We build assembly machines to order for single customers. One of them makes valve cores and needs an automatic workcell that assembles them from loose parts. We expect to sell about six such cells a year.

1. Output: two cores a cycle, and at least 30 cores a minute.
2. The core, in mm:
   - A brass body, 8 × 17, has a collar 10 × 2 that starts 11 above its bottom.
   - It holds, from below, a washer (ring 6 × 2), a spring (4.4 × 8.5, with one end 6 × 2) and a cap (ring 6 × 2).
   - A stem (shank 3 × 11, head 6 × 1, neck 3.5 × 5.5) passes through them, with a 7 × 2 seal pushed onto its head.
   - The body's lip is curled over the seal. The finished core is 10 across and 19.5 high.
3. All six parts arrive in bulk. One operator refills them while the cell runs, and works from a 19-inch touch panel with VESA 100 holes.
4. Every core is measured, and bad ones are kept apart.
5. Supply: 220 V single phase, 8.5 kW at most; dry air at 0.5 to 0.7 MPa.
6. Floor space: 4.0 × 3.2 m with everything that belongs to the cell. Mass: 1,700 kg at most.
7. It goes in through a door 1.0 m wide and 2.1 m high. It may come apart for that.
8. Nobody can reach moving parts from outside (ISO 13857). A jam at any station is cleared through a door, with drives and air cut off.
9. Noise: 80 dB(A) at most at the touch panel.
10. Build cost: 80,000 euros a cell. At six a year, no tooling that only pays off in series.

# The design

**What the cycle must do**

1. *Two of everything.* Thirty cores a minute in pairs gives 4 s a cycle. The slowest chain is the transfer of stems: four lifts of 40 mm at 300 mm/s (0.53 s), two grips (0.1 s), 400 mm there and back at 500 mm/s (1.6 s), and one dial step (0.88 s). One after the other they take 3.1 s. Single nests would leave only 2 s, so every nest, gripper, press and track handles two parts, 24 mm apart at the nest.

2. *Load cases.* A gripped pair weighs under 0.1 kg. The heavy case is curling two brass lips, which I estimate at 660 to 1,160 N a body, depending on temper. This is still to be tested.

**Two small dials in an L**

3. *Two eight-stop dials.* The seal must be pushed onto the stem against something solid. Inside the body, the stem would sit on the spring and give way. So dial A loads stems and seals, checks them, presses them together and hands them over. Dial B takes body, washer, spring and cap, checks the stack, receives the stem, crimps and unloads, which fills its eight stops.
   One dial for everything needs 11 stations, so 12 stops. At the same spacing, its pick-up radius grows from 320 to 480 mm. With presses and columns it is then about 1 m across, and with the cabin's posts round it no longer passes the door.

4. *An L, not a row.* A straight row would also fit the floor, at about 3.6 m, but its farthest bowl would stand over 3 m from the panel. In the L it is about 2.1 m away, and the cap feeder stands between the L's two arms.

5. *Two cabinets.* The wing is 850 × 720 and the main cabinet 720 × 1,530. With its deck's tongue the main one is 760 wide, so both pass the door. Two splice plates with 8 mm dowels bring the decks back into line.

6. *20 mm steel decks.* They take tapped holes for every station. At 40 mm they would add 1.84 m² × 20 mm × 7,850 kg/m³ = 289 kg, and take about 1,500 kg past the limit.

**Turning and pressing**

7. *Cam indexers, not servo tables.* The cam locks the dial in dwell without a brake. Its 30 arc seconds are 0.03 mm at the 220 mm nest radius, against nest lead-ins 1 mm wide. A 0.37 kW motor and a 20:1 worm turn the cam once in 0.88 s.
   Dial and nests have about 0.33 kg m². A 45° step in 0.66 s peaks near 10 rad/s², so it needs 3 to 4 N m. The motor's rated torque would put about 40 N m on the camshaft, so a 15 N m limiter sits in the belt pulley. That is 51 N m at the dial in mid-step.

8. *Seal press.* One 50 mm piston gives 980 N at 0.5 MPa.

9. *Crimp press.* Two lips may need 2,320 N. Two pistons in line give 1,860 N. Three give π/4 × (3 × 50² − 2 × 16²) × 0.5 = 2,740 N, so I use three and a column 180 mm taller. The load acts 55 mm from the middle of a 40 × 72 column: 2,740 × 55 / 19,200 = 8 MPa in bending.

10. *An anvil under each press.* Without it, 2,740 N at 220 mm would load the indexer with 600 N m. The anvil is shimmed to 0.1 mm below the dial and takes the force as soon as the dial springs.

**Moving parts from queue to nest**

11. *Air, not electric axes.* There are 35 strokes, all but one of 100 mm or less. Servo drives of 100 W each would add 3.5 kW to the 6.8 kVA of the rest and break the 8.5 kW limit. They would also cost more.

12. *One lift stroke.* Each escapement raises its pair to the level at which it is let go over the nest. One 40 mm lift then serves for picking and placing, and needs no middle stop. A 16 mm piston gives 100 N.

13. *Rocking fingers.* Each finger's bar has two notches and rocks on a 1.5 mm neck, so it grips both parts even if one is thicker.

**Feeding six kinds of part**

14. *Six vibratory bowls outside the cabin*, so that refilling doesn't stop the cell. Four are 330 mm across. Spring and washer have neighbouring stations, and their bowls stand 315 mm apart. Two large bowls would collide there, and spreading them costs floor space, so these two are 240 mm.

15. *Hanging or lying.* Stems, bodies and springs hang by their heads in slots. Rings lie flat. Each bowl fills two lanes.

16. *Tuned leaves.* Three waisted leaf springs carry each bowl. I estimate about 107 Hz with an empty bowl, to be tested against the 100 Hz drive.

17. *Two sound covers.* One is on the cap bowl, the large bowl nearest to the panel. The other is on the body bowl, which shakes the heaviest parts.

**Keeping people out, letting them see in**

18. *Profile frame with 6 mm acrylic, and 5 mm in its eight switched doors.* Four low panes are notched round tracks and conveyor. An open door or an emergency stop drops both contactors and the motors' torque, and dumps the air.

19. *Panel on a 1,145 mm arm.* About 12 kg at its end, with the beam and the panel turned outward, gives 152 N m. Over bushes 28 mm apart that is 5.4 kN each, or 7.5 MPa on 45 × 16 mm. Friction screws hold the arm, and stop pins protect the cable inside.

20. *Measuring.* A laser gauge measures each crimped core. An air jet at the belt blows bad ones into their own bin.

**Making, at six a year**

- Cabinets, tables and stands: sawn steel tube and laser-cut plate, welded and powder coated.
- Cabin: sawn aluminium profile; laser-cut acrylic.
- Bowls: spun and rolled stainless steel, with laser-cut flights welded in.
- Drive bases: sand-cast iron. Top discs: sand-cast aluminium. Simple patterns are enough.
- Dials, columns and feet: milled aluminium. Press frames: milled steel.
- Nests, fingers, shuttles and punches: tool steel, hardened where parts touch.
- Bought: indexers, gearmotors, air units, valves, controls, conveyor, hinges, levelling feet.

**Cables and hoses**

- Valve blocks and sensor amplifiers use IO-Link, so one cable serves each valve block.
- Looms drop through bushed holes in the decks to the panel in the main cabinet. Air is distributed from the wing.
- Feeder controllers are looped from one to the next, on the tables through trunking.

**Assembly and service**

1. Weld and level the cabinets, tie them together, and fit the air and electrical panels.
2. Build each dial drive on its deck on trestles. Lift the decks on and pin the splices.
3. Set each station's foot to a master nest and ream it together with the deck. The feet are numbered and don't interchange.
4. Add posts, tables, stands, bowls, the rear sound cover and tracks.
5. Add the remaining stations and the panes. Lower the roof frame over them.
6. Hang the doors, fit the front sound cover, the rear one's lid and the panel arm, then wire and test.

For a new belt, slotted shims are drawn from under the deck and the belt goes slack.

**Check against the brief**

The misses under 8 must be put right before release. Until then, hands could be hurt. The model has none of these changes yet: it still has the open end bay, the unfilled track and conveyor openings, doors without guard locking, and the front stand in the doors' swing with only one cap track.

1. Two cores a cycle: met. Thirty a minute: to be tested. The strokes take 3.1 s of 4 s, but valve delays and the bowls' delivery are unproven.
2. Core: the tooling is cut to these sizes. Feeding and crimp force are to be tested.
3. Refilling while running: met, all six bowls stand outside the switched doors. 19-inch panel with VESA 100: met. One operator for all six: not shown. How long a filling lasts in each bowl at 30 cores a minute must be worked out; bowls that run empty too soon need hoppers.
4. Measuring and sorting: provided, to be tested. There is no leak test.
5. Power: met. Thirteen controllers, two inverters, conveyor and 24 V supply take about 31 A × 220 V = 6.8 kVA. The second cap track's controller adds 1.5 A × 220 V = 0.3 kVA, which still stays under 8.5. Air: to be tested; forces are worked out at 0.5 MPa, where the crimp press has the least to spare.
6. Floor: met as drawn, 3.51 × 2.82 m of 4.0 × 3.2 m with the panel swung out; to be worked out again with the front stand moved. Mass: met, about 1,500 of 1,700 kg by estimate.
7. Door: met, 760 of 1,000 mm at the widest cabinet, and 1,690 of 2,100 mm high with its posts. The roof frame, 1,570 × 1,700 mm, goes through on edge.
8. ISO 13857: missed. The wing's end bay, 640 × 285 mm, is open for two tracks and needs a notched pane like the other four. All track and conveyor openings must be checked for reach, and filled in close round track, belt and cores where a hand gets through to moving parts. The doors have no guard locking. The time that dials, presses and slides take to stop must be measured, and each door through which a hand can get there sooner needs a lock that holds until they stand still.
   Jams: missed at three doors. The front sound cover stops them at 22° and 7.5° until it is unscrewed. The front stand must move out of their swing and leave room for a person, with a second cap track in line to bridge the gap, as the body feed has.
9. Noise: to be tested. Four bowls are uncovered.
10. Cost: not costed. Bought units and made parts must be priced against the 80,000 euros before release. Air strokes, bought indexers and laser-cut parts without moulds serve it.

design.py (build123d, millimetres) builds the pieces and their assembly, and ends with product, the parts list, where each made piece names the folder of its shop programs. Its other words: bodies: what moves as one, the first standing still; joins: how the copies of a body hold; joints: a tree, each at 0 in the pose drawn; stops: copies that meet at the end of a range; loops: pins that close a linkage; couples: gears, screws, belts and cables; springs: their two ends; cables: drawn only; order: each copy with the way it comes from, and how far; show: about six seconds of the product at work; yearly: how many are made in a year; spec: the ratings, loads, sizes and flows of such a product; drives: what moves each axis; tools: tool points with their payload; tolerances: datums, sizes and fits that matter, by piece. Part 1 of 7:

FILE: design.py
"""Valve core assembly cell: two eight-stop dials in an L-shaped cabin, fed by six vibratory bowls; two cores a cycle."""

from collections import defaultdict, namedtuple
from contextlib import contextmanager
from math import acos, asin, atan2, cos, degrees, hypot, pi, radians, sin, sqrt, tan

from build123d import *


def polar(radius, angle, z=0):
    return Vector(radius * cos(radians(angle)), radius * sin(radians(angle)), z)


def grid(xs, ys, zs):
    return [Vector(x, y, z) for x in xs for y in ys for z in zs]


def both(size):
    """The two ends of a size that is centred on zero."""
    return -size / 2, size / 2


# ---------------------------------------------------------------- Sizes

# Directions and fasteners
EAST, NORTH, UP = Vector(1, 0, 0), Vector(0, 1, 0), Vector(0, 0, 1)
WEST, SOUTH, DOWN = -EAST, -NORTH, -UP
ON_BASE = (Align.CENTER, Align.CENTER, Align.MIN)
PITCH = {3: 0.5, 4: 0.7, 5: 0.8, 6: 1, 8: 1.25, 10: 1.5, 12: 1.75, 16: 2, 20: 1.5, 22: 1.5, 25: 1.5}  # ISO 261 coarse; from 20 on, fine for locks, and for glands to EN 60423
CLEARANCE = {3: 3.4, 4: 4.5, 5: 5.5, 6: 6.6, 8: 9, 10: 11}  # ISO 273 medium
COUNTERBORE = {4: 8, 5: 10, 6: 11, 8: 15}
SUNK_HEAD = {5: (11.2, 3), 10: (22.4, 6)}  # ISO 10642: head, key
CAP_HEAD = {3: (5.5, 2.5), 4: (7, 3), 5: (8.5, 4), 6: (10, 5), 8: (13, 6), 10: (16, 8)}  # ISO 4762: head, key
BUTTON_HEAD = {4: (7.6, 2.5), 5: (9.5, 3), 6: (10.5, 4), 8: (14, 5)}  # ISO 7380: head, key
NUT = {4: (7, 3.2), 5: (8, 4.7), 6: (10, 5.2), 8: (13, 6.8)}  # ISO 4032: flats, height
NYLON_NUT_H = {4: 5, 5: 6.2, 6: 7, 8: 9.2}  # ISO 10511
WASHER = {5: (5.3, 10, 1), 8: (8.4, 16, 1.6)}  # ISO 7089
LOCK_WASHER, LUG_T, LUG_BARREL = (6.4, 11, 0.7), 0.8, (4, 9, 16)  # DIN 6798; DIN 46234, whose barrel: diameter, from, to
RIVET_HOLE = {5: 7, 6: 9, 8: 11}  # for countersunk rivet nuts
THIN_NUT = {12: (18, 6), 16: (24, 8)}  # ISO 4035

# Materials and finishes
STEEL, SHEET, STAINLESS, TOOL_STEEL = "mild steel S235", "steel DC01", "stainless steel 304", "tool steel O1"
ALUMINIUM, EXTRUDED = "aluminium 6061-T6", "aluminium 6063-T6"
WHITE, CREAM, BLUE, GREEN, BLACK = "#f0f0ee paint", "#dcd5c6 paint", "#1f86bd paint", "#14705c paint", "#35333a paint"
SILVER = "aluminium"
MAINS_WIRE, CONTROL_WIRE, EARTH_WIRE, AIR_HOSE = "brown plastic", "dark blue plastic", "green and yellow plastic", "#1f6fd0 plastic"
NEUTRAL_WIRE = "light blue plastic"
POLES = ((0, MAINS_WIRE), (1, NEUTRAL_WIRE))

# Cut edges that a hand meets
CHAMFER, SHEET_BREAK = 0.5, 0.25  # machined on plates and turned rims; dressed by hand on sheet that is too large to tumble

# Levels above the floor
DECK_TOP, DECK_T, ROOF = 780, 20, 1730
BOWL_FLOOR, LEDGE, HANDOVER = 900, 70, 0.5  # the outlet lies LEDGE above a bowl's floor, and the parts step down from it
FEED_LEVEL = BOWL_FLOOR + LEDGE - HANDOVER  # their heads slide at this height to the escapement

# The valve core. Washer, spring and cap are stacked in the cup-shaped body; the stem passes through them, and the body's lip
# is curled over the seal on the stem's head. Each part has a head d x h, and may have a shank below it and a neck above it.
# Those with a shank hang in a slot, whichever end comes first; the others are rings that are alike on both sides, and lie flat.
Component = namedtuple("Component", "d h bore shank_d shank_l neck_d neck_l", defaults=[0] * 4)
STEM, BODY, SPRING = Component(6, 1, 0, 3, 11, 3.5, 5.5), Component(10, 2, 6.2, 8, 11, 8, 4), Component(6, 2, 3.4, 4.4, 6.5)
SEAL, RING = Component(7, 2, 3.3), Component(6, 2, 3.4)
PARTS = {"stem": STEM, "seal": SEAL, "body": BODY, "washer": RING, "spring": SPRING, "cap": RING}
BODY_H, BODY_BOTTOM, PRELOAD = BODY.shank_l + BODY.h + BODY.neck_l, 1.5, 1  # its bottom has a port of 4, and its lip is bored 7.4 x 3
STACK_H = BODY_BOTTOM + RING.h + SPRING.shank_l + SPRING.h + RING.h  # to the cap's top, with the spring free
CORE_H = STACK_H - PRELOAD + STEM.h + STEM.neck_l
LANE_PLAY, BOWL_PLAY, HEAD_ROOM = 0.3, 0.5, 0.4  # across a track's lane, across a bowl's, and under a keeper

# Welded frames: corner on the floor plan, size along x and y, underside and top of the tubes, tube, bays along y
Frame = namedtuple("Frame", "x y length width bottom top tube bays", defaults=[1])
TUBE_WALL = {30: 2, 40: 2, 50: 3}
WING = Frame(-50, 950, 850, 720, 110, DECK_TOP - DECK_T, 50)
MAIN = Frame(800, 290, 720, 1530, WING.bottom, WING.top, WING.tube, 2)
LEFT_TABLE = Frame(-665, 790, 580, 425, 55, 700, 40)
RIGHT_TABLE = Frame(800, -300, 390, 550, 55, 720, 40)
LEFT_TABLE_PITCH, RIGHT_TABLE_PITCH = 445, 405
BIN_TABLE_AT = (1560, 1850)  # a left table turned across, at the discharge end
FRONT_STAND = Frame(0, 0, 750, 750, 85, 535, 50)
REAR_STAND = Frame(2100, 150, 700, 700, 110, 455, 50)
TOP_T, SHELF_T, PANEL_T = 10, 2, 1.5
LEG_CAP_T, LEG_CAP_THREAD, FOOT_PLATE_T = 10, 10, {12: 12, 16: 20}  # foot plates by their thread
REAR_HOOD = REAR_STAND._replace(bottom=REAR_STAND.top + TOP_T, top=1092, tube=30)
PANEL_INSET, VENT = 5, 3.5
OPEN_BAY = 290  # service opening in the wing's front
DECK_TONGUE = (740, 880, 40)  # from y, to y, reach: carries the rear track's riser
TIE_Y = 1160  # screws between the cabinets
SPLICE, SPLICE_YS, SPLICE_HOLES = (90, 100, 12), (1125, 1540), (56, 70)  # plates that pin the decks together
BACK_COVER_LAP, BACK_COVER_HOLES = 40, 400  # the way to the wing's dial drive
FOOT_PAD = (84, 7)
CASTOR_INSET, CASTOR_HOLES, CASTOR_H = 170, 76, 108

# Front sound cover
HOOD_TOP, HOOD_T, LID_T, HOOD_BORDER = 1138, 1.5, 2, 70
LID_L, LID_W, LID_GAP = 630, 313, 4
WINDOW_L, WINDOW_W, WINDOW_LAP, WINDOW_T = 480, 165, 12, 3
LID_HINGE_L, LID_PIN = 560, (-3, 2.5)  # pin: outside the lid's edge, above the hood
LID_SWING = 105
LID_HINGE_HOLES, LID_HINGE_ROWS = (-240, 0, 240), (-13, 19)
LID_HANDLE, DOOR_HANDLE = 64, 140  # hole centres
FOAM_T = 20
TRACK_PORT = (110, 1000)  # opening for a track: width, head; the front one is open below
FRONT_PORT_Y, REAR_PORT_Y, REAR_PORT_SILL = 562, 490, 770
HOOD_SCREWS = (150, 400)  # along each back wall
PLINTH, PLINTH_POSTS = 260, 200  # raises an enclosed feeder to table height
REAR_LID_T, REAR_HINGES = 8, (260, 560)

# Cabinet doors
CABINET_DOOR_T, CABINET_DOOR_DEPTH = 2, 20
LOCK_AT, LOCK_THREAD, LOCK_L, LOCK_CAM, DOOR_EARTH = (30, 130), 22, MAIN.tube, (45, 20, 4), (70, 60)  # lock: from the free edge, above the middle
DOOR_LOCK = "quarter-turn cabinet lock M22 x 1.5, 50 long, with detent, for a 3 mm double-bit key"
DOOR_GAP, HINGE_INSET, HINGE_T, HINGE_SWING = 3, 105, 6, 160
HINGE_HOLES = (-21.5, 16.5)  # from the pin: on the post, on the door

# Rear lid's pin in the hood (y, z), and its gas spring, whose pivots are measured from the pin
REAR_PIN, REAR_HOOD_SCREWS = (REAR_HOOD.tube / 2 - HINGE_HOLES[0], REAR_LID_T + HINGE_T), 200
STAY_X, STAY_T, STAY_FOOT, STAY_HEAD, STAY_LUG_HOLES = 395, 10, (40, -220), (55, -52), 44
STAY_L, STAY_STROKE, STAY_ROD, STAY_TUBE, STAY_EYE = 265, 100, 6, (15, 130), (12, 6, 16)  # eye: diameter, thickness, length

# Cabins: 40 x 40 profile with 8 mm slots
PROFILE, SLOT, SLOT_LIP, SLOT_ROOM, SLOT_DEPTH, CORE = 40, 8.2, 4, 20, 12.5, 6.8
CABIN_SOUTH = 120  # the main cabin overhangs its cabinet
POST_H = ROOF - PROFILE - DECK_TOP
WING_W, WING_S, WING_N = WING.x + PROFILE / 2, WING.y + PROFILE / 2, WING.y + WING.width - PROFILE / 2  # centre lines
MAIN_W, MAIN_E = MAIN.x + PROFILE / 2, MAIN.x + MAIN.length - PROFILE / 2
MAIN_S, MAIN_N = CABIN_SOUTH + PROFILE / 2, MAIN.y + MAIN.width - PROFILE / 2
FRONT_MULLION, BACK_MULLION = 530, (WING_W + MAIN_W) / 2
LOW_RAIL, MAIN_SILL, WING_SILL, TOP_RAIL = DECK_TOP + PROFILE / 2, 1030, 1125, ROOF - PROFILE / 2
WEST_POST, EAST_POST = WING_S - PROFILE, WING_S + PROFILE
END_BAY, SIDE_BAY, LONG_BAY = MAIN_E - MAIN_W - PROFILE, WEST_POST - MAIN_S - PROFILE, EAST_POST - MAIN_S - PROFILE  # clear widths
DOOR_BAY, NARROW_BAY = FRONT_MULLION - WING_W - PROFILE, MAIN_W - FRONT_MULLION - PROFILE
BACK_BAY, CORNER_BAY = BACK_MULLION - WING_W - PROFILE, MAIN_N - WING_N - PROFILE
ARM_RAIL = 1090  # second roof rail under the monitor arm
KEY_HOLE, HEAD_HOLE, RAIL_BOLT_INSET = 7, (13.5, 30), 70  # a head passes through the core, and bears on the lips of the lower slot
FIXED_PANE_T, PANE_LAP, PANE_NOTCH, ROOF_T = 6, 10, (12, 14), 2  # all panes are extruded sheet, ISO 7823-2, within 5% of their thickness
GASKET_L, GASKET_BACK, PANE_PAD_L = 150, 2, 80
ON_DECK = DECK_TOP + SLOT_DEPTH - PROFILE / 2  # stands for a rail's height under a pane that has none
GUARD_PLAY, GUARD_CABLE = 3, (40, 45, 16)  # round what passes through a low pane; a cable's hole: beside the body track, above the deck, diameter
WING_ROOF_SCREWS, MAIN_ROOF_SCREWS = (30, 330, 720), (220, 700, 1250, 1720)

# Glazed doors: 30 x 30 profile with one groove
SASH, GROOVE, GROOVE_DEPTH, SASH_WALL, SASH_WEB, DOOR_PANE_T = 30, 5.4, 8, 2, 9, 5
Door = namedtuple("Door", "width height stile handle_z")
DOORS = {
    "End": Door(END_BAY - 2 * DOOR_GAP, TOP_RAIL - WING_SILL - PROFILE - 2 * DOOR_GAP, "Short", 1410),
    "Front": Door(DOOR_BAY - 2 * DOOR_GAP, TOP_RAIL - LOW_RAIL - PROFILE - 2 * DOOR_GAP, "Tall", 1260),
    "Side": Door(SIDE_BAY / 2 - DOOR_GAP - 2, TOP_RAIL - MAIN_SILL - PROFILE - 2 * DOOR_GAP, "Twin", 1335),
    "Narrow": Door(END_BAY / 2 - DOOR_GAP - 2, TOP_RAIL - MAIN_SILL - PROFILE - 2 * DOOR_GAP, "Twin", 1335),
}
SWITCH_INSET, SWITCH_HOLES, SWITCH_GAP, BUFFER_INSET = 75, 22, 1, 135
STRIKER_T, STRIKER_HOLES, STRIKER_DROP = 2, 44, (PROFILE + SASH) / 2 + DOOR_GAP

# Bowl feeders. hand: 1 feeds clockwise, -1 anticlockwise; waist: of a leaf spring; pot: inside radius of the bowl
Feeder = namedtuple("Feeder", "name hand table base_d cover_d leaf_w waist pot rim_h tongue")
LARGE = Feeder("Large", 1, LEFT_TABLE.top + TOP_T, 220, 196, 50, 20.5, 130, 34, 110)
SMALL = Feeder("Small", -1, RIGHT_TABLE.top + TOP_T, 180, 164, 32, 10.5, 85, 12, 95)
BOWL_T, BOWL_CORNER = 2, 4
CHANNEL = 31  # round the pot, with a lane along each wall
RIM, FENCE = (CHANNEL + BOWL_T, 310), (0, 240)  # outside the pot, degrees back from the outlet
DIVIDER_T, DIVIDER_NOSE, SLOT_START = 5, (65, 105), 15  # the nose tapers between these angles; hanging slots start so far along the outlet
SPILLWAY, SKIRT_NOTCH = (60, 110), (-66, -26, 8)  # in the fence: degrees back from the outlet; for hanging parts: from, to, depth
GATE_FLIGHT, GATE_SPAN, GATE_PLAY, LAND, SCALLOP_R = 2, (15, 80), 1, 6.5, 40  # height gate and single-file land on the spiral
FLIGHT_W, FLIGHT_PITCH, FLIGHTS, SPIRAL_END = 20, 28, 8, 15  # the spiral is flat quarter turns, each banked outward
FLIGHT_SEAM, FLIGHT_BEVEL = 0.3, (0.3, 10)  # the lowest starts with an edge so thick, at this angle
CONE_TOP, BOWL_BOSS_D, WIPER_H = 14, 30, 12
BOWL_HUB_D, BOWL_BOLT_R = 85, 36  # four screws hold a large bowl with 175 N m, against 98 N m at full twist
SKIRT_D = 228
AIR_JETS, JET_PORT = {"seal": (235, 195), "stem": (295, 230)}, (5, -34)  # angles of jet and hose on the floor plan; port: from the rim's edge

# Bowl drives, under their covers
MOUNT_D, MOUNT_H, MOUNT_INSET = 20, 14, 25  # 15 high until the feeder stands on them
BASE_HUB = (100, 10)  # the vise holds the base by it
SPIGOT_H, COVER_T, DISC_T, DRIVE_ROOM = 13, 1, 14, 108
LEAF_L, LEAF_T, LEAF_HOLES, LEAF_LEAN, LEAF_ROOT = 95, 4, 79, 25, 37
CLAMP_W, CLAMP_T, WAIST_R = 16, 6, 8
PAD_D, PAD_H, SPRING_POST_H, PACKS = 60, 8, 25, (0, 120, 240)
MAGNET_GAP, MAGNET_HOLES, ARMATURE, ARMATURE_HOLES = 0.5, 48, (48, 28, 15), 34
BOWL_TWIST, BOWL_SHAKE = 0.2, 0.15  # degrees each way: at full voltage, and as usually set
LEAD_HOLE = (180, 55, 12)  # in the cover: angle, height, diameter
DRIVE_MAGNET = "electromagnetic feeder drive magnet: E-core solenoid on a stand, with its armature, 220 V 50 Hz, 120 VA"
COVER_SCREWS, MOUNTS, BASE_EARTH, DRIVE_TURN = (30, 150, 270), (60, 180, 300), (-48, -8, 0), -30

# Controllers and trunking on the tables
CONTROLLER, CONTROLLER_HOLES = (100, 60, 50), 70
TOP_EARTH = (85, -20, 0)  # behind a controller
LEFT_CONTROLLERS, RIGHT_CONTROLLERS = (-562, (1055, 1165, 1300, 1420)), ((1050, 1145, 1290, 1420), -185)
DUCT, CROSS_DUCT = 30, (-460, 1275, 320)  # x, y, length
DUCT_OUTLET = 320  # along the front trunking
DUCT_SLOT, DUCT_SLOTS = (8, 16), (20, 25)  # first, pitch

# Dials and their drives, measured from the dial's axis on the deck
STOPS_A_TURN, NEST_R, TWIN = 8, 220, 24  # twin: distance between the two parts of a nest
TRANSFER_STROKE, TRANSFER_ANGLE = 400, -30
DIAL_B = Vector(1120, 825, DECK_TOP)
DIAL_A = DIAL_B + polar(NEST_R, 135) - polar(TRANSFER_STROKE, TRANSFER_ANGLE) - polar(NEST_R, 315)
FEED = FEED_LEVEL - DECK_TOP
NEST, NEST_SCREWS, NEST_DOWELS, NEST_FOOT = (30, 84), [(-5, 33), (5, -33)], [(7, 24), (-7, -24)], 7
NEST_PLAY, LEAD_IN, STEM_NEST_H, BODY_NEST_H = 0.2, 1, 15, 13  # the lead-in is so wide, and leans 30 degrees
DIAL_D, DIAL_T, DIAL_BORE, DIAL_BOLTS, DRAIN_D = 480, 16, 30, 90, 3.2
DIAL_TOP = 187
FLANGE_TOP = DIAL_TOP - DIAL_T
CAM_X, CAM_Z, CAM_SHAFT = 80, 70, 20
INDEXER_X, INDEXER_W, INDEXER_H, INDEXER_BOLTS = (-75, 135), 160, 145, grid((-55, 115), both(190), [15])
PULLEY_TEETH, BELT_PITCH, BELT_W, BELT_L, PULLEY_Y = 24, 8, 30, 480, 108
PULLEY_R = PULLEY_TEETH * BELT_PITCH / (2 * pi) - 0.7
WHEEL_Z = CAM_Z - (BELT_L - PULLEY_TEETH * BELT_PITCH) / 2
WORM_Y, WORM_Z, WORM_RATIO, MOTOR_FACE = 60, WHEEL_Z - 40, 20, 5
REDUCER_SHIM, REDUCER_HOLES = (30, 15, 4), (70, (5, 108))  # the shims pass beside the tips of the indexer's screws
REDUCER_TOP = -DECK_T - REDUCER_SHIM[2]
REDUCER_BOLTS = grid([CAM_X + x for x in both(REDUCER_HOLES[0])], REDUCER_HOLES[1], [REDUCER_TOP - 10])
BELT_GUARD, BELT_GUARD_T, BELT_GUARD_FOOT, BELT_GUARD_HOLES, BELT_GUARD_Y = (94, 112, 81), 3, 24, (30, 15), (162, 180)
BELT_GUARD_NOTCH = (17, 25)  # for the feet of indexer and reducer
CENTRE_BOX, CENTRE_BOX_Z, CENTRE_POST_D = (170, 150), 305, 20
INDEXER = "globoidal cam indexer gearbox with fixed centre post, size 80, 8 stops, 270 degree index, 30 arc seconds"
REDUCER = "worm reducer size 40, 20:1, IEC 71 B5 input"
MOTOR = "three-phase flange motor, frame 71 B5, 0.37 kW, four poles, 220 V delta, IP54"

REACH, LIFT, JAW_STROKE, PRESS_STROKE, SHUTTLE_STROKE = 100, 40, 3, 50, 20
JAW_GRIP, DROP, SEAL_START = 2.5, 0.5, 2  # a jaw meets the parts after so much; they are let go so far over their seat; the seal is pushed so far on
RING_GRIP, STEM_GRIP, BODY_GRIP, POCKET_H = 1, 2, 3, 0.8  # fingertips and a shuttle's top, above the underside of a part's head

# A lift has one stroke for picking and placing, so each shuttle raises its parts to the level at which they are let go over the nest
BODY_FLOOR = DIAL_TOP + 3
STEM_SEAT = BODY_FLOOR + STACK_H + DROP  # under the stem's head in dial A
RING_LEVEL = BODY_FLOOR + BODY_H + DROP - RING_GRIP  # the head has entered the body's mouth, and the fingers stay over it
LEVELS = {"stem": STEM_SEAT + DROP, "seal": STEM_SEAT + STEM.h + STEM.neck_l - SEAL_START, "body": BODY_FLOOR + BODY.shank_l + DROP,
          "washer": RING_LEVEL, "spring": RING_LEVEL, "cap": RING_LEVEL}
LOW_LEVEL, BELT_TOP = FEED - 0.2, BODY_FLOOR - DROP  # a lowered shuttle's pockets; the conveyor

PICK_R = NEST_R + REACH
FOOT, FOOT_HOLES, COLUMN_BOLTS, COLUMN_DOWELS, SLIM_COLUMN = (100, 78, 15), (76, 58), 32, 56, 66
FOOT_DOWELS, PROBE_DOWELS, PRESS_DOWELS, POST_DOWELS = [(-20, -29), (20, 29)], [(-46, -14), (46, 14)], grid([283], both(88), [0]), grid([-5], both(84), [0])
COLUMN_Y, COLUMN_T, COLUMN_X, COLUMN_TOP = 92, 20, (255, 330), 590
REACH_Z, REACH_W, REACH_T, REACH_END, REACH_HOLES = 470, 76, 38, 42, 48  # end: beyond the carriage's middle
LIFT_W, LIFT_H, LIFT_T, LIFT_FLANGE = 56, 140, 34, 12
LIFT_HOLES, TABLE_HOLES, COVER_HOLE = grid(both(44), [0], (30, 70)), (20, 60), 110
LIFT_Y, LIFT_Z = COLUMN_Y - REACH_T, REACH_Z - 50
GRIPPER_Z, GRIPPER_T, GRIPPER_HOLES, JAW_X, JAW_HOLES, PINION_D = 280, 24, grid(both(16), [0], [30]), 15.5, (-4, -11), 5
HEAD_PLATE_T, FINGER_T, FINGER_W, FINGER_TIP, FINGER_BAR, FINGER_NECK = 8, 5, 14, 4, 36, 1.5
SEAL_SHOULDER = (4.6, SEAL.h - RING_GRIP + 0.2)  # in the seal finger's notches: bore, height above the tip
HOUSING_T, VALVE_HOUSING, VALVE_Z, VALVE_DEPTH = 1.2, (96, 180, 45), 420, 45
VALVE_HOLES, VALVE_STUDS, VALVE_PORTS = grid([0], [0], (28, 142)), grid(both(54), [VALVE_DEPTH], [90]), (20, 22)
HEAD_COVER_H, TRANSFER_COVER_H, HEAD_COVER_DEPTH = 180, 390, 51
TRANSFER_AT, TRANSFER_SKEW, GANTRY_COLUMNS = 165, -15, (60, 280)
PROBE_X, PROBE_T, PROBE_Z, PROBE_FOOT, PROBE_FOOT_HOLES = 262, 16, 320, (110, 44), 84
PROBE_SLEEVE, PROBE_END = (5.5, 4, 12), DIAL_TOP + STEM_NEST_H + DROP  # diameter, bore, depth; the level that it reaches if it meets nothing
GAUGE, GAUGE_Z, GAUGE_HOLES, GAUGE_PLATE_T = (44, 24, 25), BODY_FLOOR + CORE_H + 50, grid((-6, 26), [0], [20]), 5
GAUGE_X = sqrt(NEST_R**2 + (TWIN / 2) ** 2 - (COLUMN_Y + GAUGE[1] / 2) ** 2)  # both pockets of a nest pass under its beam
GAUGE_BOLTS = grid([COLUMN_X[0] + 10], [0], (GAUGE_Z + 4, GAUGE_Z + 20))
PRESS_X, PRESS_W, PRESS_BASE_T, PRESS_HEAD_T = (255, 295), 72, 20, 30
PRESS_BASE_X, PRESS_BASE_W, PRESS_HOLES = (190, 335), 108, grid((246, 320), both(88), [0])
PUNCH_D, ANVIL_D, RAM_T, RAM_Z = 10, 36, 20, 302
SHIM_D, SHIM_T = 28, 2  # peeled to height, under the anvils and the bridge track's riser
CYLINDER, CYLINDER_L, CYLINDER_HOLES, ROD_OUT, ROD_PITCH = 65.5, 95, 46.5, 8, 1.25  # ISO 21287, bore 50, rod end M12 x 1.25
PISTON_D, ROD_D, CRIMP_PISTONS, PISTON_PITCH = 50, 16, 3, 90  # the crimp press has its pistons in line on one rod
SEAL_PUNCH_BORE, CRIMP_MOUTH, CRIMP_RELIEF, CRIMP_LAP = (3.8, 8), 9, (2.5, 6), 1.5  # lap: the die's face ends so far below the body's mouth
SEAL_PUNCH_MOUTH = 5.2  # a 90 degree lead-in for the stem's tip
SEAL_PUNCH_L = RAM_Z - PRESS_STROKE - (STEM_SEAT + STEM.h + SEAL.h)
CRIMP_PUNCH_L = RAM_Z - PRESS_STROKE - (BODY_FLOOR + BODY_H - CRIMP_LAP)
PRESS_TOP = RAM_Z + RAM_T + ROD_OUT + CYLINDER_L
GUARD_X, GUARD_W, GUARD_Z = (90, 345), 150, (350, 605)
GUARD_HOLES, LOOM_EYE = [(GUARD_X[0] + 40, -40), (PRESS_X[1] + VALVE_PORTS[1], VALVE_PORTS[0])], (20, 85)
SHUTTLE_X, SHUTTLE_W, SHUTTLE_FOOT, SHUTTLE_HOLES = 306, 40, -34, 52  # foot: from the middle of its slide
SLIDE_T, SLIDE_Z, SLIDE_HOLES, SLIDE_GUIDE, ADJUSTER_L = 24, 141, grid([-19], [0], both(36)), 44, 22
POST_FACE, POST_T, POST_TOP, POST_HOLES = SHUTTLE_X - SLIDE_T, 30, 185, 78
FORK_T, FORK_GAP, FORK_W, FORK_BOLTS = 12, 58, 78, grid([POST_FACE - POST_T / 2], both(30), [0])
EYES = grid([PICK_R - 1], both(FORK_W), [LOW_LEVEL + 1.4])  # one fibre looks at the part in each lowered pocket

# Tracks: x from the escapement toward the bowl
TRACK_W, TRACK_BED, TRACK_GAP, TRACK_SHAKE = 40, 17.5, 1, 0.2  # bed: under the faces on which the heads slide
FUNNEL, KEEPER_T = (2, 20), 2  # a lane's mouth is so much wider, over this length
VIBRATOR_X, VIBRATOR_L, VIBRATOR_W, VIBRATOR_H, VIBRATOR_HOLES = 180, 140, 44, 102, 124
TRACK_EARTH = 98  # from the vibrator's middle, on the side of its lead
RISER_X, RISER_HOLES, RISER_W, RISER_ARM, RISER_SUNK = (38, 92), (50, 80), 40, 28, 8
RISER_H = FEED - TRACK_BED - VIBRATOR_H
FIRST_SPAN = 400  # the rear feed has two tracks in line
Feed = namedtuple("Feed", "dial angle feeder bowl top")
FEEDS = {
    "stem": Feed(DIAL_A, 135, LARGE, (-315, 1490), "Stem table top"),
    "seal": Feed(DIAL_A, 180, LARGE, (-275, 1030), "Seal table top"),
    "body": Feed(DIAL_B, 0, LARGE, (2400, 500), "Rear plinth"),
    "washer": Feed(DIAL_B, 315, SMALL, (1320, 10), "Washer table top"),
    "spring": Feed(DIAL_B, 270, SMALL, (1005, 10), "Spring table top"),
    "cap": Feed(DIAL_B, 225, LARGE, (400, 360), "Front plinth"),
}

# Discharge
CONVEYOR_L, CONVEYOR_W, CONVEYOR_LEAD, ROLLER_D = 1000, 76, 20, 30
CONVEYOR_LEGS = ((250, 0), (880, LARGE.table - DECK_TOP))  # on the deck, and on the bin table
CHUTE_L, CHUTE_SLOPE, BIN, REJECT_Y = 160, 30, (300, 200, 120), 450
REJECT_EYE_Y = REJECT_Y - 40

# Bought air units, each with two reed switches
REACH_UNIT = "guided rodless air cylinder 16 x {}, two guide bars, adjustable shock absorbers"
LIFT_UNIT = "air cylinder slide table 16 x 40, ball guide, stroke adjusters, pilot check valve"
SHUTTLE_UNIT = "air cylinder slide table 10 x 20, ball guide, stroke adjuster"
GRIPPER_UNIT = "rack and pinion parallel air gripper actuator, two 8 mm pistons, 6 mm stroke"
PRESS_UNIT = "ISO 21287 air cylinder, bore 50, stroke 50, male rod end M12 x 1.25"
CRIMP_UNIT = "high-force tandem air cylinder, three pistons of 50, stroke 50, ISO 21287 faces, male rod end M12 x 1.25"
CONVEYOR_UNIT = "mini belt conveyor 60 x 1000 with 25 W 220 V gear motor"

# Monitor arm
ARM_ROOT, ARM_L, ARM_ANGLE, MONITOR_ANGLE = (880, 1030), 1145, -82.5, 196
ARM_SWING, MONITOR_SWING = (-80, 10), (-2, 88)  # together they keep the screen off the cabin
ARM_PLATE, ARM_PLATE_T = 160, 10
ELBOW, ELBOW_Z, ELBOW_H, ELBOW_NECK, ELBOW_CAP_T = 84, 1818, 85, 14, 3
BEAM_W, BEAM_H, BEAM_WALL, BEAM_Z = 50, 60, 3, 1866
JOURNAL, BUSH_D, BUSH_L, BUSH_FLANGE, BUSH_FLANGE_T, SEAT_H, ELBOW_ROOM = 45, 50, 16, 58, 2, 44, 66
JOURNAL_PLAY, JOURNAL_L = 0.06, 54
CLIP_Z, CLIP_GROOVE = SEAT_H + 2 * BUSH_FLANGE_T + 0.1, (42.5, 1.85)  # DIN 471, 45
STOP_GROOVES, STOP_GROOVE = ((135, 225), (-45, 45)), (8.4, 7)  # from and to which angle; width, depth
DROP_TURN = STOP_GROOVES[0][0] - MONITOR_SWING[0]  # of the drop tube in its elbow
STOP_PIN, STOP_PIN_SEAT, FRICTION_SCREW, FRICTION_TIP = (8, 28), 20, 20, (3.8, 1.9, 1.7)  # tip: diameter, outside and inside its screw
ARM_BORE, STOP_R, CAP_HOLES, ARM_BOLTS = 30, 34.5, 66, 62
ARM_POST_D, DROP_D, DROP_COLLAR, DROP_END = 88, 80, (100, 12), 1625
BRACKET_T, BRACKET_W, MONITOR_BACK = 5, 130, 65
MONITOR, MONITOR_Z, SCREEN, VESA = (480, 365, 50), 1432, (400, 290), 100
CAMERA_Y = 170

# Signal tower
TOWER_AT, TOWER_D, TOWER_POLE, TOWER_BASE, TOWER_TIER, TOWER_HOLES = (970, 1222), 60, 115, 90, 56, 54

# Electrical panel in the main cabinet: x along it, y up, z toward the doors
CABINET_FLOOR = WING.bottom + WING.tube - 1.5 * TUBE_WALL[WING.tube]
PANEL_AT, PANEL, BACKPLATE_T, DIN_L = (MAIN.x + MAIN.tube, 1230, CABINET_FLOOR), (530, 600, 30), 2.5, 490  # width, height, foot
Device = namedtuple("Device", "rail x width height depth ways")
DIN_RAILS = (75, 250, 440)
DEVICES = {
    "Terminal row": Device(0, [35], 460, 50, 45, 46),
    "Leakage breaker": Device(1, [35], 36, 85, 70, 2),
    "Control breaker": Device(1, [73], 18, 85, 70, 1),
    "Contactor": Device(1, [96, 146], 45, 80, 90, 4),
    "Branch breakers": Device(1, [196], 126, 85, 70, 14),
    "Inverter": Device(1, [335, 420], 70, 140, 130, 6),
    "Conveyor relay": Device(2, [20], 18, 85, 70, 4),
    "PLC": Device(2, [39], 150, 90, 80, 20),
    "IO module": Device(2, [190], 55, 90, 80, 8),
    "Link master": Device(2, [250, 310], 55, 90, 80, 8),
    "Power supply": Device(2, [374], 63, 125, 115, 7),
    "Safety relay": Device(2, [445], 45, 100, 115, 9),
}
FUSE_WAYS, FUSE_CARRIER = (26, 28), (6, 28, 25)  # of the terminal row, bridged to the 24 V supply: touch panel, other field leads
FEED_WIRE_D, PANEL_WIRE_D = 6, 4  # single cores: 10 mm2 for the 40 A feed, 1.5 mm2 or more for the rest
FEED_WIRES = (  # each end: device, which of them, its top (1) or underside (-1), way
    *[(("Leakage breaker", 0, -1, p), ("Contactor", 0, -1, p), colour) for p, colour in POLES],
    *[(("Contactor", 0, 1, p), ("Contactor", 1, 1, p), colour) for p, colour in POLES],
    *[(("Contactor", 1, -1, p), ("Branch breakers", 0, -1, 2 + p), colour) for p, colour in POLES],
)
PANEL_WIRES = (  # those to the low terminal row lie nearest to the backplate
    *[(("Branch breakers", 0, 1, 2 * k + p), ("Terminal row", 0, 1, 8 + 2 * k + p), colour) for k in range(4) for p, colour in POLES],
    (("Branch breakers", 0, 1, 8), ("Conveyor relay", 0, -1, 0), MAINS_WIRE),
    (("Conveyor relay", 0, -1, 1), ("Terminal row", 0, 1, 16), MAINS_WIRE),
    (("Branch breakers", 0, 1, 9), ("Terminal row", 0, 1, 17), NEUTRAL_WIRE),
    *[(("Inverter", k, -1, 3 + phase), ("Terminal row", 0, 1, 30 + 8 * k), MAINS_WIRE) for k in range(2) for phase in range(3)],
    (("Power supply", 0, -1, 3), ("Terminal row", 0, 1, 26), CONTROL_WIRE),
    (("PLC", 0, -1, 4), ("Terminal row", 0, 1, 22), CONTROL_WIRE),
    (("IO module", 0, -1, 4), ("Terminal row", 0, 1, 20), CONTROL_WIRE),
    (("Safety relay", 0, -1, 7), ("Terminal row", 0, 1, 43), CONTROL_WIRE),
    *[(("Power supply", 0, -1, 6), load, CONTROL_WIRE) for load in (  # 0 V
        ("Terminal row", 0, 1, 27), ("PLC", 0, -1, 19), ("Link master", 0, -1, 5), ("Link master", 1, -1, 5),
        ("Safety relay", 0, -1, 8), ("Contactor", 0, -1, 3), ("Contactor", 1, -1, 3), ("Conveyor relay", 0, -1, 3), ("Inverter", 0, 1, 5), ("Inverter", 1, 1, 5))],
    (("Leakage breaker", 0, -1, 0), ("Control breaker", 0, -1, 0), MAINS_WIRE),
    (("Control breaker", 0, 1, 0), ("Power supply", 0, -1, 0), MAINS_WIRE),
    (("Leakage breaker", 0, -1, 1), ("Power supply", 0, -1, 1), NEUTRAL_WIRE),
    *[(("Branch breakers", 0, 1, 10 + 2 * k + p), ("Inverter", k, 1, p), colour) for k in range(2) for p, colour in POLES],
    (("Power supply", 0, -1, 4), ("PLC", 0, -1, 18), CONTROL_WIRE),
    *[(("Power supply", 0, -1, 5), ("Link master", k, -1, 4), CONTROL_WIRE) for k in range(2)],
    (("Power supply", 0, -1, 2), ("Safety relay", 0, -1, 0), CONTROL_WIRE),
    *[(("Safety relay", 0, -1, 1 + k), ("Contactor", k, 1, 3), CONTROL_WIRE) for k in range(2)],  # coils
    *[(("Safety relay", 0, -1, 3 + k), ("Contactor", k, 1, 2), CONTROL_WIRE) for k in range(2)],  # feedback through both mirror contacts
    (("Contactor", 0, -1, 2), ("Contactor", 1, -1, 2), CONTROL_WIRE),
    *[(("Safety relay", 0, -1, 5 + k), ("Inverter", k, 1, 4), CONTROL_WIRE) for k in range(2)],  # safe torque off
    *[(("PLC", 0, -1, 10 + 2 * k), ("Inverter", k, 1, 2), CONTROL_WIRE) for k in range(2)],
    (("PLC", 0, -1, 8), ("Conveyor relay", 0, -1, 2), CONTROL_WIRE),
)
WIRE_LANES, WIRE_RISER, WIRES_ABREAST, EARTH_STUD = (140, 349), 515, 7, (15, 150)
ISOLATOR_AT, MAINS_AT, AIR_INLET_AT = (1040, 600), (1040, 250), (1095, 250)  # x, z on the supply panel
SIDE_INLET, END_INLET, REAR_INLET = (MAIN.x + PANEL_INSET, 640, 250), (1100, MAIN.y + PANEL_INSET, 660), (1455, 868)  # feeder cables
STAND_OUTLET, CABLE_RISER = (525, 666), Vector(MAIN_W + 50, WING_S + 30)  # in the front stand; down the inner corner post
CABLE_BUSH, POST_BUSH = (25, 21, DECK_T), (8, 5.5, PROFILE)  # hole, bore, length
GLANDS = {25: (30, 30, 15), 20: (25, 27, 10)}  # flats, height, cable
DECK_EARTHS = ((720, 1165), (900, 1165))  # screws in the decks' undersides
STOP_BUTTON_Z, RESET_Z, WING_STOP_X, STOP_INLET = 1350, 1470, 110, (1400, END_INLET[1], END_INLET[2])

# Air panel, behind the wing's service opening
AIR_PANEL_AT, AIR_PANEL = (20, 1120, CABINET_FLOOR), (280, 400, 70, 5)
SERVICE_UNIT_AT, DISTRIBUTOR_Z, PROBE_VALVES_Z, AIR_OUTLETS = (150, 230), 340, 50, range(-96, 97, 16)


# ---------------------------------------------------------------- Features

Bore = namedtuple("Bore", "kind d at way depth through pitch")
HOLES = []  # hole table of the piece that is being built


def facing(point, way, x=None):
    """The place at point whose z runs along way."""
    return Location(Plane(origin=point, x_dir=x, z_dir=way))


def level(points, z):
    return [Vector(*tuple(p)[:2], z) for p in points]


def block(xs, ys, zs, mode=Mode.ADD):
    with Locations((min(xs), min(ys), min(zs))):
        Box(*(abs(b - a) for a, b in (xs, ys, zs)), align=Align.MIN, mode=mode)


def boss(d, points, way, length, mode=Mode.ADD):
    with Locations(*[facing(p, way) for p in points]):
        Cylinder(d / 2, length, align=ON_BASE, mode=mode)


def drill(d, points, way, depth, through=True, kind="drill", pitch=0):
    boss(d, points, way, depth, Mode.SUBTRACT)
    HOLES.extend(Bore(kind, d, Vector(p), Vector(way), depth, through, pitch) for p in points)


def ream(d, points, way, depth, through=True):
    drill(d, points, way, depth, through, "ream")


def tap(size, points, way, depth, through=False, pitch=None):
    """Threads at their major diameter; a blind one has three pitches of core hole below it."""
    pitch = pitch or PITCH[size]
    drill(size, points, way, depth, through, "tap", pitch)
    if not through:
        boss(round(size - pitch, 1), points, way, depth + 3 * pitch, Mode.SUBTRACT)


def clear(size, points, way, depth, sunk=0):
    """Clearance holes for screws, counterbored by sunk."""
    drill(CLEARANCE[size], points, way, depth)
    if sunk:
        drill(COUNTERBORE[size], points, way, sunk, False, "counterbore")


def countersink(size, points, way, depth):
    head = SUNK_HEAD[size][0]
    drill(CLEARANCE[size], points, way, depth, kind="countersink")
    with Locations(*[facing(p, way) for p in points]):
        Cone(head / 2, size / 2, (head - size) / 2, align=ON_BASE, mode=Mode.SUBTRACT)


def rivet_hole(size, points, way, wall):
    drill(RIVET_HOLE[size], points, way, wall, kind="rivet")
    with Locations(*[facing(p, way) for p in points]):
        Cone(RIVET_HOLE[size] / 2 + 1, RIVET_HOLE[size] / 2, 1, align=ON_BASE, mode=Mode.SUBTRACT)


def stud(size, points, way, length, pitch=None):
    boss(size, points, way, length)
    HOLES.extend(Bore("stud", size, Vector(p), Vector(way), length, False, pitch or PITCH[size]) for p in points)


def fixing_holes(name):
    """The holes that a frame member or plate takes over from what the layout screws to it."""
    for (feature, size, way, *rest), points in SPOTS[name].items():
        feature(size, sorted(points), Vector(way), *rest)


def break_edges(part, size):
    """Chamfers the edges of a flat piece on both sides."""
    chamfer(part.faces().filter_by(Axis.Z).edges(), size)


def plate(name, length, width, thickness, radius=0, edge_break=0):
    """A rectangular plate with a corner at the origin."""
    with BuildPart() as part:
        with BuildSketch() as outline:
            Rectangle(length, width, align=Align.MIN)
            if radius:
                fillet(outline.vertices(), radius)
        extrude(amount=thickness)
        if edge_break:
            break_edges(part, edge_break)
        fixing_holes(name)
    return part.part


def folded(points, thickness, height, radius=None):
    """Sheet that stands on z = 0, folded along a centre line through points."""
    with BuildPart() as part:
        with BuildSketch():
            with BuildLine() as line:
                FilletPolyline(*points, radius=(radius or thickness) + thickness / 2)
            trace(line.edges(), line_width=thickness)
        extrude(amount=height, dir=UP)
    return part.part


def tray(length, width, depth, thickness, foot=0):
    """Sheet that lies on z = 0, centred in x and y, with four flanges folded up, and relieved corners. With a foot, the -y flange folds down."""
    relief, half = 2.5 * thickness, thickness / 2
    channels = []
    for across, along, turn, first in ((length, width, 0, depth), (width, length, 90, -foot or depth)):
        x = across / 2 - half
        channel = folded([(-x, first), (-x, half), (x, half), (x, depth)], thickness, along - 2 * relief)
        channels.append(Rot(0, 0, turn) * Pos(0, along / 2 - relief, 0) * Rot(90, 0, 0) * channel)
    with BuildPart() as part:
        add(channels)
    return part.part


# ---------------------------------------------------------------- Standard parts


def socket_screw(size, length, head, key, height, crown):
    with BuildPart() as screw:
        with BuildSketch(Plane.XZ):
            with BuildLine():
                Polyline(crown[-1], (0, height), (0, -length), (size / 2 - 0.5, -length), (size / 2, 0.5 - length), (size / 2, 0), (head / 2, 0), crown[0])
                ThreePointArc(*crown) if len(crown) == 3 else Line(*crown)
            make_face()
        revolve(axis=Axis.Z)
        with BuildSketch(Plane.XY.offset(height)):
            RegularPolygon(key / 2, 6, major_radius=False)
        extrude(amount=-0.55 * height, mode=Mode.SUBTRACT)
    return screw.part


def make_cap_screw(size, length):
    head, key = CAP_HEAD[size]
    return socket_screw(size, length, head, key, size, [(head / 2, 0.9 * size), (0.45 * head, size)])


def make_button_screw(size, length):
    (head, key), height = BUTTON_HEAD[size], 0.55 * size
    return socket_screw(size, length, head, key, height, [(head / 2, 0.15 * height), (0.39 * head, 0.65 * height), (0.62 * key, height)])


def make_countersunk_screw(size, length):
    head, key = SUNK_HEAD[size]
    with BuildPart() as screw:
        with BuildSketch(Plane.XZ):
            Polygon((0, 0), (0, -length), (0.4 * size, -length), (size / 2, 0.1 * size - length), (size / 2, (size - head) / 2), (head / 2, 0), align=None)
        revolve(axis=Axis.Z)
        with BuildSketch():
            RegularPolygon(key / 2, 6, major_radius=False)
        extrude(amount=-0.36 * size, mode=Mode.SUBTRACT)
    return screw.part


def make_set_screw(size, length):
    with BuildPart() as screw:
        boss(size, [(0, 0, 0)], DOWN, length)
        chamfer(screw.edges().sort_by(Axis.Z)[0], 0.6)
        with BuildSketch():
            RegularPolygon(size / 4, 6, major_radius=False)
        extrude(amount=-size / 2, mode=Mode.SUBTRACT)
    return screw.part


def hexagon_nut(size, flats, height):
    with BuildPart() as nut:
        with BuildSketch():
            RegularPolygon(flats / 2, 6, major_radius=False)
            Circle(size / 2, mode=Mode.SUBTRACT)
        extrude(amount=height)
    return nut.part


def make_nut(size):
    return hexagon_nut(size, *NUT[size])


def make_lock_nut(size):
    return hexagon_nut(size, *THIN_NUT[size])


def make_nylon_nut(size):
    flats, height = NUT[size]
    with BuildPart() as nut:
        add(make_nut(size))
        with Locations((0, 0, height)):
            Cone(0.47 * flats, 0.4 * flats, NYLON_NUT_H[size] - height, align=ON_BASE)
        boss(size, [(0, 0, 0)], UP, NYLON_NUT_H[size], Mode.SUBTRACT)
    return nut.part


def flat_ring(bore, d, thickness):
    with BuildPart() as ring:
        with BuildSketch():
            Circle(d / 2)
            Circle(bore / 2, mode=Mode.SUBTRACT)
        extrude(amount=thickness)
    return ring.part


def make_washer(size):
    return flat_ring(*WASHER[size])


def make_serrated_washer():
    """Its teeth are drawn pressed flat."""
    return flat_ring(*LOCK_WASHER)


def make_earth_lug():
    d, start, end = LUG_BARREL
    with BuildPart() as lug:
        add(flat_ring(*LOCK_WASHER[:2], LUG_T))
        block((4, end), both(d - 1), (0, LUG_T))
        boss(d, [(start, 0, LUG_T / 2 + d / 2)], EAST, end - start)
    return lug.part


def rivet_nut(size, wall):
    """Drawn set, with its head flush on z = 0 and its neck folded behind the wall."""
    r, neck, end = RIVET_HOLE[size] / 2, wall + 1.5, wall + size + 2
    with BuildPart() as nut:
        with BuildSketch(Plane.XZ):
            Polygon((0, 0), (r + 1, 0), (r, 1), (r, wall), (r + 1.2, wall), (r + 1.2, neck), (r, neck), (r, end), (0, end), align=None)
        revolve(axis=Axis.Z)
        boss(size + 0.6, [(0, 0, 0)], UP, neck, Mode.SUBTRACT)
        tap(size, [(0, 0, neck)], UP, end - neck, True)
    return nut.part


def make_thin_wall_rivet_nut_m5():
    return rivet_nut(5, 2)


def make_rivet_nut_m5():
    return rivet_nut(5, 3)


def make_rivet_nut_m6():
    return rivet_nut(6, 3)


def make_rivet_nut_m8():
    return rivet_nut(8, 3)


def make_dowel(d, length):
    with BuildPart() as pin:
        Cylinder(d / 2, length, align=ON_BASE)
        chamfer(pin.edges().filter_by(GeomType.CIRCLE), 0.4)
    return pin.part


# ---------------------------------------------------------------- Cabinets, tables and stands


def span_x(frame):
    return frame.length - 2 * frame.tube


def span_y(frame):
    return (frame.width - frame.tube) / frame.bays - frame.tube


def span_z(frame):
    return frame.top - frame.bottom - 2 * frame.tube


def tube(name, size, length):
    """Square steel tube along z, with a vent for welding."""
    wall = TUBE_WALL[size]
    with BuildPart() as part:
        with BuildSketch():
            RectangleRounded(size, size, 1.5 * wall)
            RectangleRounded(size - 2 * wall, size - 2 * wall, 0.5 * wall, mode=Mode.SUBTRACT)
        extrude(amount=length)
        drill(VENT, [(-size / 2, 0, size / 2)], EAST, wall)
        fixing_holes(name)
    return part.part


def end_plate(size, thread, thickness):
    with BuildPart() as part:
        with BuildSketch():
            RectangleRounded(size, size, 1.5 * TUBE_WALL[size])
        extrude(amount=thickness)
        tap(thread, [(0, 0, thickness)], DOWN, thickness, True)
    return part.part


def make_table_foot_plate():
    return end_plate(LEFT_TABLE.tube, 12, FOOT_PLATE_T[12])


def make_stand_foot_plate():
    return end_plate(WING.tube, 16, FOOT_PLATE_T[16])


def make_leg_cap():
    return end_plate(WING.tube, LEG_CAP_THREAD, LEG_CAP_T)


def make_cabinet_leg():
    return tube("Cabinet leg", WING.tube, WING.top - WING.bottom - LEG_CAP_T)


def make_hinge_leg():
    return tube("Hinge leg", WING.tube, WING.top - WING.bottom - LEG_CAP_T)


def make_cover_leg():
    return tube("Cover leg", WING.tube, WING.top - WING.bottom - LEG_CAP_T)


def make_wing_castor_rail():
    return tube("Wing castor rail", WING.tube, span_x(WING))


def make_wing_x_rail():
    return tube("Wing x rail", WING.tube, span_x(WING))


def make_wing_y_rail():
    return tube("Wing y rail", WING.tube, span_y(WING))


def make_wing_tie_rail():
    return tube("Wing tie rail", WING.tube, span_y(WING))


def make_wing_mullion():
    return tube("Wing mullion", WING.tube, span_z(WING))


def make_wing_shelf():
    return plate("Wing shelf", span_x(WING), span_y(WING), SHELF_T)


def make_wing_front_panel():
    return plate("Wing front panel", span_x(WING) - OPEN_BAY - WING.tube, span_z(WING), PANEL_T)


def make_wing_back_cover():
    return plate("Wing back cover", span_x(WING) + 2 * BACK_COVER_LAP, span_z(WING) + 2 * BACK_COVER_LAP, PANEL_T, 5, SHEET_BREAK)


def make_wing_end_panel():
    return plate("Wing end panel", span_y(WING), span_z(WING), PANEL_T)


def make_wing_deck():
    return plate("Wing deck", WING.length, WING.width, DECK_T, 2, CHAMFER)


def make_main_castor_rail():
    return tube("Main castor rail", MAIN.tube, span_x(MAIN))


def make_main_catch_rail():
    return tube("Main catch rail", MAIN.tube, span_y(MAIN))


def make_main_x_rail():
    return tube("Main x rail", MAIN.tube, span_x(MAIN))


def make_main_y_rail():
    return tube("Main y rail", MAIN.tube, span_y(MAIN))


def make_main_tie_rail():
    return tube("Main tie rail", MAIN.tube, span_y(MAIN))


def make_main_shelf():
    return plate("Main shelf", span_x(MAIN), span_y(MAIN), SHELF_T)


def make_main_side_panel():
    return plate("Main side panel", span_y(MAIN), span_z(MAIN), PANEL_T)


def make_main_end_panel():
    return plate("Main end panel", span_x(MAIN), span_z(MAIN), PANEL_T)


def make_supply_panel():
    return plate("Supply panel", span_x(MAIN), span_z(MAIN), PANEL_T)


def make_main_deck():
    start, end, reach = DECK_TONGUE
    with BuildPart() as deck:
        with BuildSketch() as outline:
            Rectangle(MAIN.length, MAIN.y + MAIN.width - CABIN_SOUTH, align=Align.MIN)
            with Locations((MAIN.length, start - CABIN_SOUTH)):
                Rectangle(reach, end - start, align=Align.MIN)
            fillet(outline.vertices(), 2)
        extrude(amount=DECK_T)
        break_edges(deck, CHAMFER)
        fixing_holes("Main deck")
    return deck.part

def make_deck_splice():
    length, width, thickness = SPLICE
    with BuildPart() as splice:
        add(press_plate(both(length), width, thickness))
        clear(8, grid(*map(both, SPLICE_HOLES), [thickness]), DOWN, thickness)
        ream(8.02, grid(both(SPLICE_HOLES[0]), [0], [thickness]), DOWN, thickness)
    return splice.part


def make_cabinet_door():
    with BuildPart() as door:
        add(tray(span_y(MAIN) - 2 * DOOR_GAP, span_z(MAIN) - 2 * DOOR_GAP, CABINET_DOOR_DEPTH, CABINET_DOOR_T))
        fixing_holes("Cabinet door")
    return door.part


def make_left_table_leg():
    return tube("Left table leg", LEFT_TABLE.tube, LEFT_TABLE.top - LEFT_TABLE.bottom)


def make_left_table_x_rail():
    return tube("Left table x rail", LEFT_TABLE.tube, span_x(LEFT_TABLE))


def make_left_table_y_rail():
    return tube("Left table y rail", LEFT_TABLE.tube, span_y(LEFT_TABLE))


def make_left_table_shelf():
    return plate("Left table shelf", span_x(LEFT_TABLE), span_y(LEFT_TABLE), SHELF_T)


def make_seal_table_top():
    return plate("Seal table top", LEFT_TABLE.length, LEFT_TABLE.width, TOP_T, 3, CHAMFER)


def make_stem_table_top():
    return plate("Stem table top", LEFT_TABLE.length, LEFT_TABLE.width, TOP_T, 3, CHAMFER)


def make_bin_table_top():
    return plate("Bin table top", LEFT_TABLE.length, LEFT_TABLE.width, TOP_T, 3, CHAMFER)


def make_right_table_leg():
    return tube("Right table leg", RIGHT_TABLE.tube, RIGHT_TABLE.top - RIGHT_TABLE.bottom)


def make_right_table_x_rail():
    return tube("Right table x rail", RIGHT_TABLE.tube, span_x(RIGHT_TABLE))


def make_right_table_y_rail():
    return tube("Right table y rail", RIGHT_TABLE.tube, span_y(RIGHT_TABLE))


def make_right_table_shelf():
    return plate("Right table shelf", span_x(RIGHT_TABLE), span_y(RIGHT_TABLE), SHELF_T)


def make_spring_table_top():
    return plate("Spring table top", RIGHT_TABLE.length, RIGHT_TABLE.width, TOP_T, 3, CHAMFER)


def make_washer_table_top():
    return plate("Washer table top", RIGHT_TABLE.length, RIGHT_TABLE.width, TOP_T, 3, CHAMFER)


def make_front_stand_leg():
    return tube("Front stand leg", FRONT_STAND.tube, FRONT_STAND.top - FRONT_STAND.bottom)


def make_front_stand_rail():
    return tube("Front stand rail", FRONT_STAND.tube, span_x(FRONT_STAND))


def make_front_stand_shelf():
    return plate("Front stand shelf", span_x(FRONT_STAND), span_y(FRONT_STAND), SHELF_T)


def make_front_stand_top():
    return plate("Front stand top", FRONT_STAND.length - 2 * HOOD_T - 1, FRONT_STAND.width - 2 * HOOD_T - 1, TOP_T, 3)


def make_front_plinth_post():
    return tube("Front plinth post", LEFT_TABLE.tube, LEFT_TABLE.top - FRONT_STAND.top - TOP_T)


def make_front_plinth():
    return plate("Front plinth", PLINTH, PLINTH, TOP_T, 5)


def make_rear_stand_leg():
    return tube("Rear stand leg", REAR_STAND.tube, REAR_STAND.top - REAR_STAND.bottom)


def make_rear_stand_rail():
    return tube("Rear stand rail", REAR_STAND.tube, span_x(REAR_STAND))


def make_rear_stand_bolt_rail():
    return tube("Rear stand bolt rail", REAR_STAND.tube, span_x(REAR_STAND))


def make_rear_stand_top():
    return plate("Rear stand top", REAR_STAND.length, REAR_STAND.width, TOP_T, 3, CHAMFER)


def make_rear_plinth_post():
    return tube("Rear plinth post", LEFT_TABLE.tube, LEFT_TABLE.top - REAR_STAND.top - TOP_T)


def make_rear_plinth():
    return plate("Rear plinth", PLINTH, PLINTH, TOP_T, 5)


def levelling_foot(thread, d, height, top, pad=0):
    with BuildPart() as foot:
        with BuildSketch(Plane.XZ):
            with BuildLine():
                Polyline((thread * 0.7, height), (0, height), (0, pad), (d / 2, pad), (d / 2, pad + 5))
                RadiusArc((d / 2, pad + 5), (thread * 0.7, height), -d * 0.7)
            make_face()
        revolve(axis=Axis.Z)
        with BuildSketch(Plane.XY.offset(height)):
            RegularPolygon(thread * 0.65, 6)
        extrude(amount=7)
        stud(thread, [(0, 0, height + 7)], UP, top - height - 7)
    return foot.part


def make_table_foot():
    return levelling_foot(12, 52, 20, 80)


def make_stand_foot():
    return levelling_foot(16, FOOT_PAD[0], 34, 135, FOOT_PAD[1])


def make_foot_pad():
    with BuildPart() as pad:
        boss(FOOT_PAD[0], [(0, 0, 0)], UP, FOOT_PAD[1])
    return pad.part


def make_castor_fork():
    with BuildPart() as fork:
        block(both(50), both(96), (-4, 0))
        boss(50, [(0, 0, -4)], DOWN, 16)
        with BuildSketch(Plane.XZ):
            Polygon((-20, -20), (12, -82), (38, -82), (24, -20), align=None)
        extrude(amount=20, both=True)
        block((-30, 50), both(33), (-90, -24), Mode.SUBTRACT)
        boss(10, [(25, -22, 37.5 - CASTOR_H)], NORTH, 44)
        clear(6, grid([0], both(CASTOR_HOLES), [0]), DOWN, 4)
    return fork.part


def make_castor_wheel():
    with BuildPart() as wheel:
        boss(75, [(25, -16, 37.5 - CASTOR_H)], NORTH, 32)
        fillet(wheel.edges().filter_by(GeomType.CIRCLE), 5)
        boss(10.1, [(25, -16, 37.5 - CASTOR_H)], NORTH, 32, Mode.SUBTRACT)
    return wheel.part


# ---------------------------------------------------------------- Sound covers and door furniture


def track_port(y, sill, floor):
    width, head = TRACK_PORT
    with BuildSketch() as port:
        with Locations((y, (sill + head) / 2 - floor)):
            RectangleRounded(width, head - sill, 8)
    return port.sketch


def ported_plate(length, height, thickness, *port):
    with BuildPart() as part:
        Box(length, height, thickness, align=Align.MIN)
        extrude(track_port(*port), amount=thickness, mode=Mode.SUBTRACT)
    return part.part


def hood_wall(points, edge_break):
    """Two sides of the front hood in one sheet."""
    with BuildPart() as wall:
        add(folded(points, HOOD_T, HOOD_TOP - LID_T - FRONT_STAND.top))
        if edge_break:
            rims, ends = wall.faces().filter_by(Axis.Z), wall.faces().sort_by(SortBy.AREA)[:2]
            chamfer((rims + ends).edges(), edge_break)
    return wall.part


def make_hood_front(edge_break=SHEET_BREAK):
    side, mid = FRONT_STAND.length, HOOD_T / 2
    return hood_wall([(mid, side), (mid, mid), (side, mid)], edge_break)


def make_hood_back(edge_break=SHEET_BREAK):
    side, mid = FRONT_STAND.length, FRONT_STAND.length - HOOD_T / 2
    with BuildPart() as wall:
        add(hood_wall([(HOOD_T, mid), (mid, mid), (mid, HOOD_T)], edge_break))
        extrude(Plane.YZ.offset(side) * track_port(FRONT_PORT_Y, 0, FRONT_STAND.top), amount=-HOOD_T, mode=Mode.SUBTRACT)
        clear(4, grid([side], HOOD_SCREWS, [TOP_T / 2]), WEST, HOOD_T)
        clear(4, grid(HOOD_SCREWS, [side], [TOP_T / 2]), SOUTH, HOOD_T)
    return wall.part


def make_hood_top():
    side = FRONT_STAND.length
    with BuildPart() as top:
        with BuildSketch():
            RectangleRounded(side, side, 2)
            RectangleRounded(side - 2 * HOOD_BORDER, side - 2 * HOOD_BORDER, 8, mode=Mode.SUBTRACT)
        extrude(amount=LID_T)
        break_edges(top, SHEET_BREAK)
        fixing_holes("Hood top")
    return top.part


def make_hood_lid():
    with BuildPart() as lid:
        with BuildSketch():
            with Locations((0, LID_W / 2)):
                RectangleRounded(LID_L, LID_W, 3)
                RectangleRounded(WINDOW_L, WINDOW_W, 3, mode=Mode.SUBTRACT)
        extrude(amount=LID_T)
        break_edges(lid, SHEET_BREAK)
        fixing_holes("Hood lid")
    return lid.part


def make_lid_window():
    return plate("Lid window", WINDOW_L + 2 * WINDOW_LAP, WINDOW_W + 2 * WINDOW_LAP, WINDOW_T, 5)


def hood_lining_size():
    return FRONT_STAND.length - 2 * HOOD_T - 2 * FOAM_T - 2, HOOD_TOP - FRONT_STAND.top - 2 * TOP_T


def make_hood_lining():
    return plate("Hood lining", *hood_lining_size(), FOAM_T)


def make_hood_port_lining():
    return ported_plate(*hood_lining_size(), FOAM_T, FRONT_PORT_Y - HOOD_T - FOAM_T - 1, 0, FRONT_STAND.top + TOP_T + 2)


def make_rear_hood_leg():
    return tube("Rear hood leg", REAR_HOOD.tube, REAR_HOOD.top - REAR_HOOD.bottom)


def make_rear_hood_rail():
    return tube("Rear hood rail", REAR_HOOD.tube, span_x(REAR_HOOD))


def make_rear_hood_foot_rail():
    return tube("Rear hood foot rail", REAR_HOOD.tube, span_x(REAR_HOOD))


def make_rear_hood_hinge_rail():
    return tube("Rear hood hinge rail", REAR_HOOD.tube, span_x(REAR_HOOD))


def make_rear_hood_panel():
    return plate("Rear hood panel", span_x(REAR_HOOD), span_z(REAR_HOOD), PANEL_T)
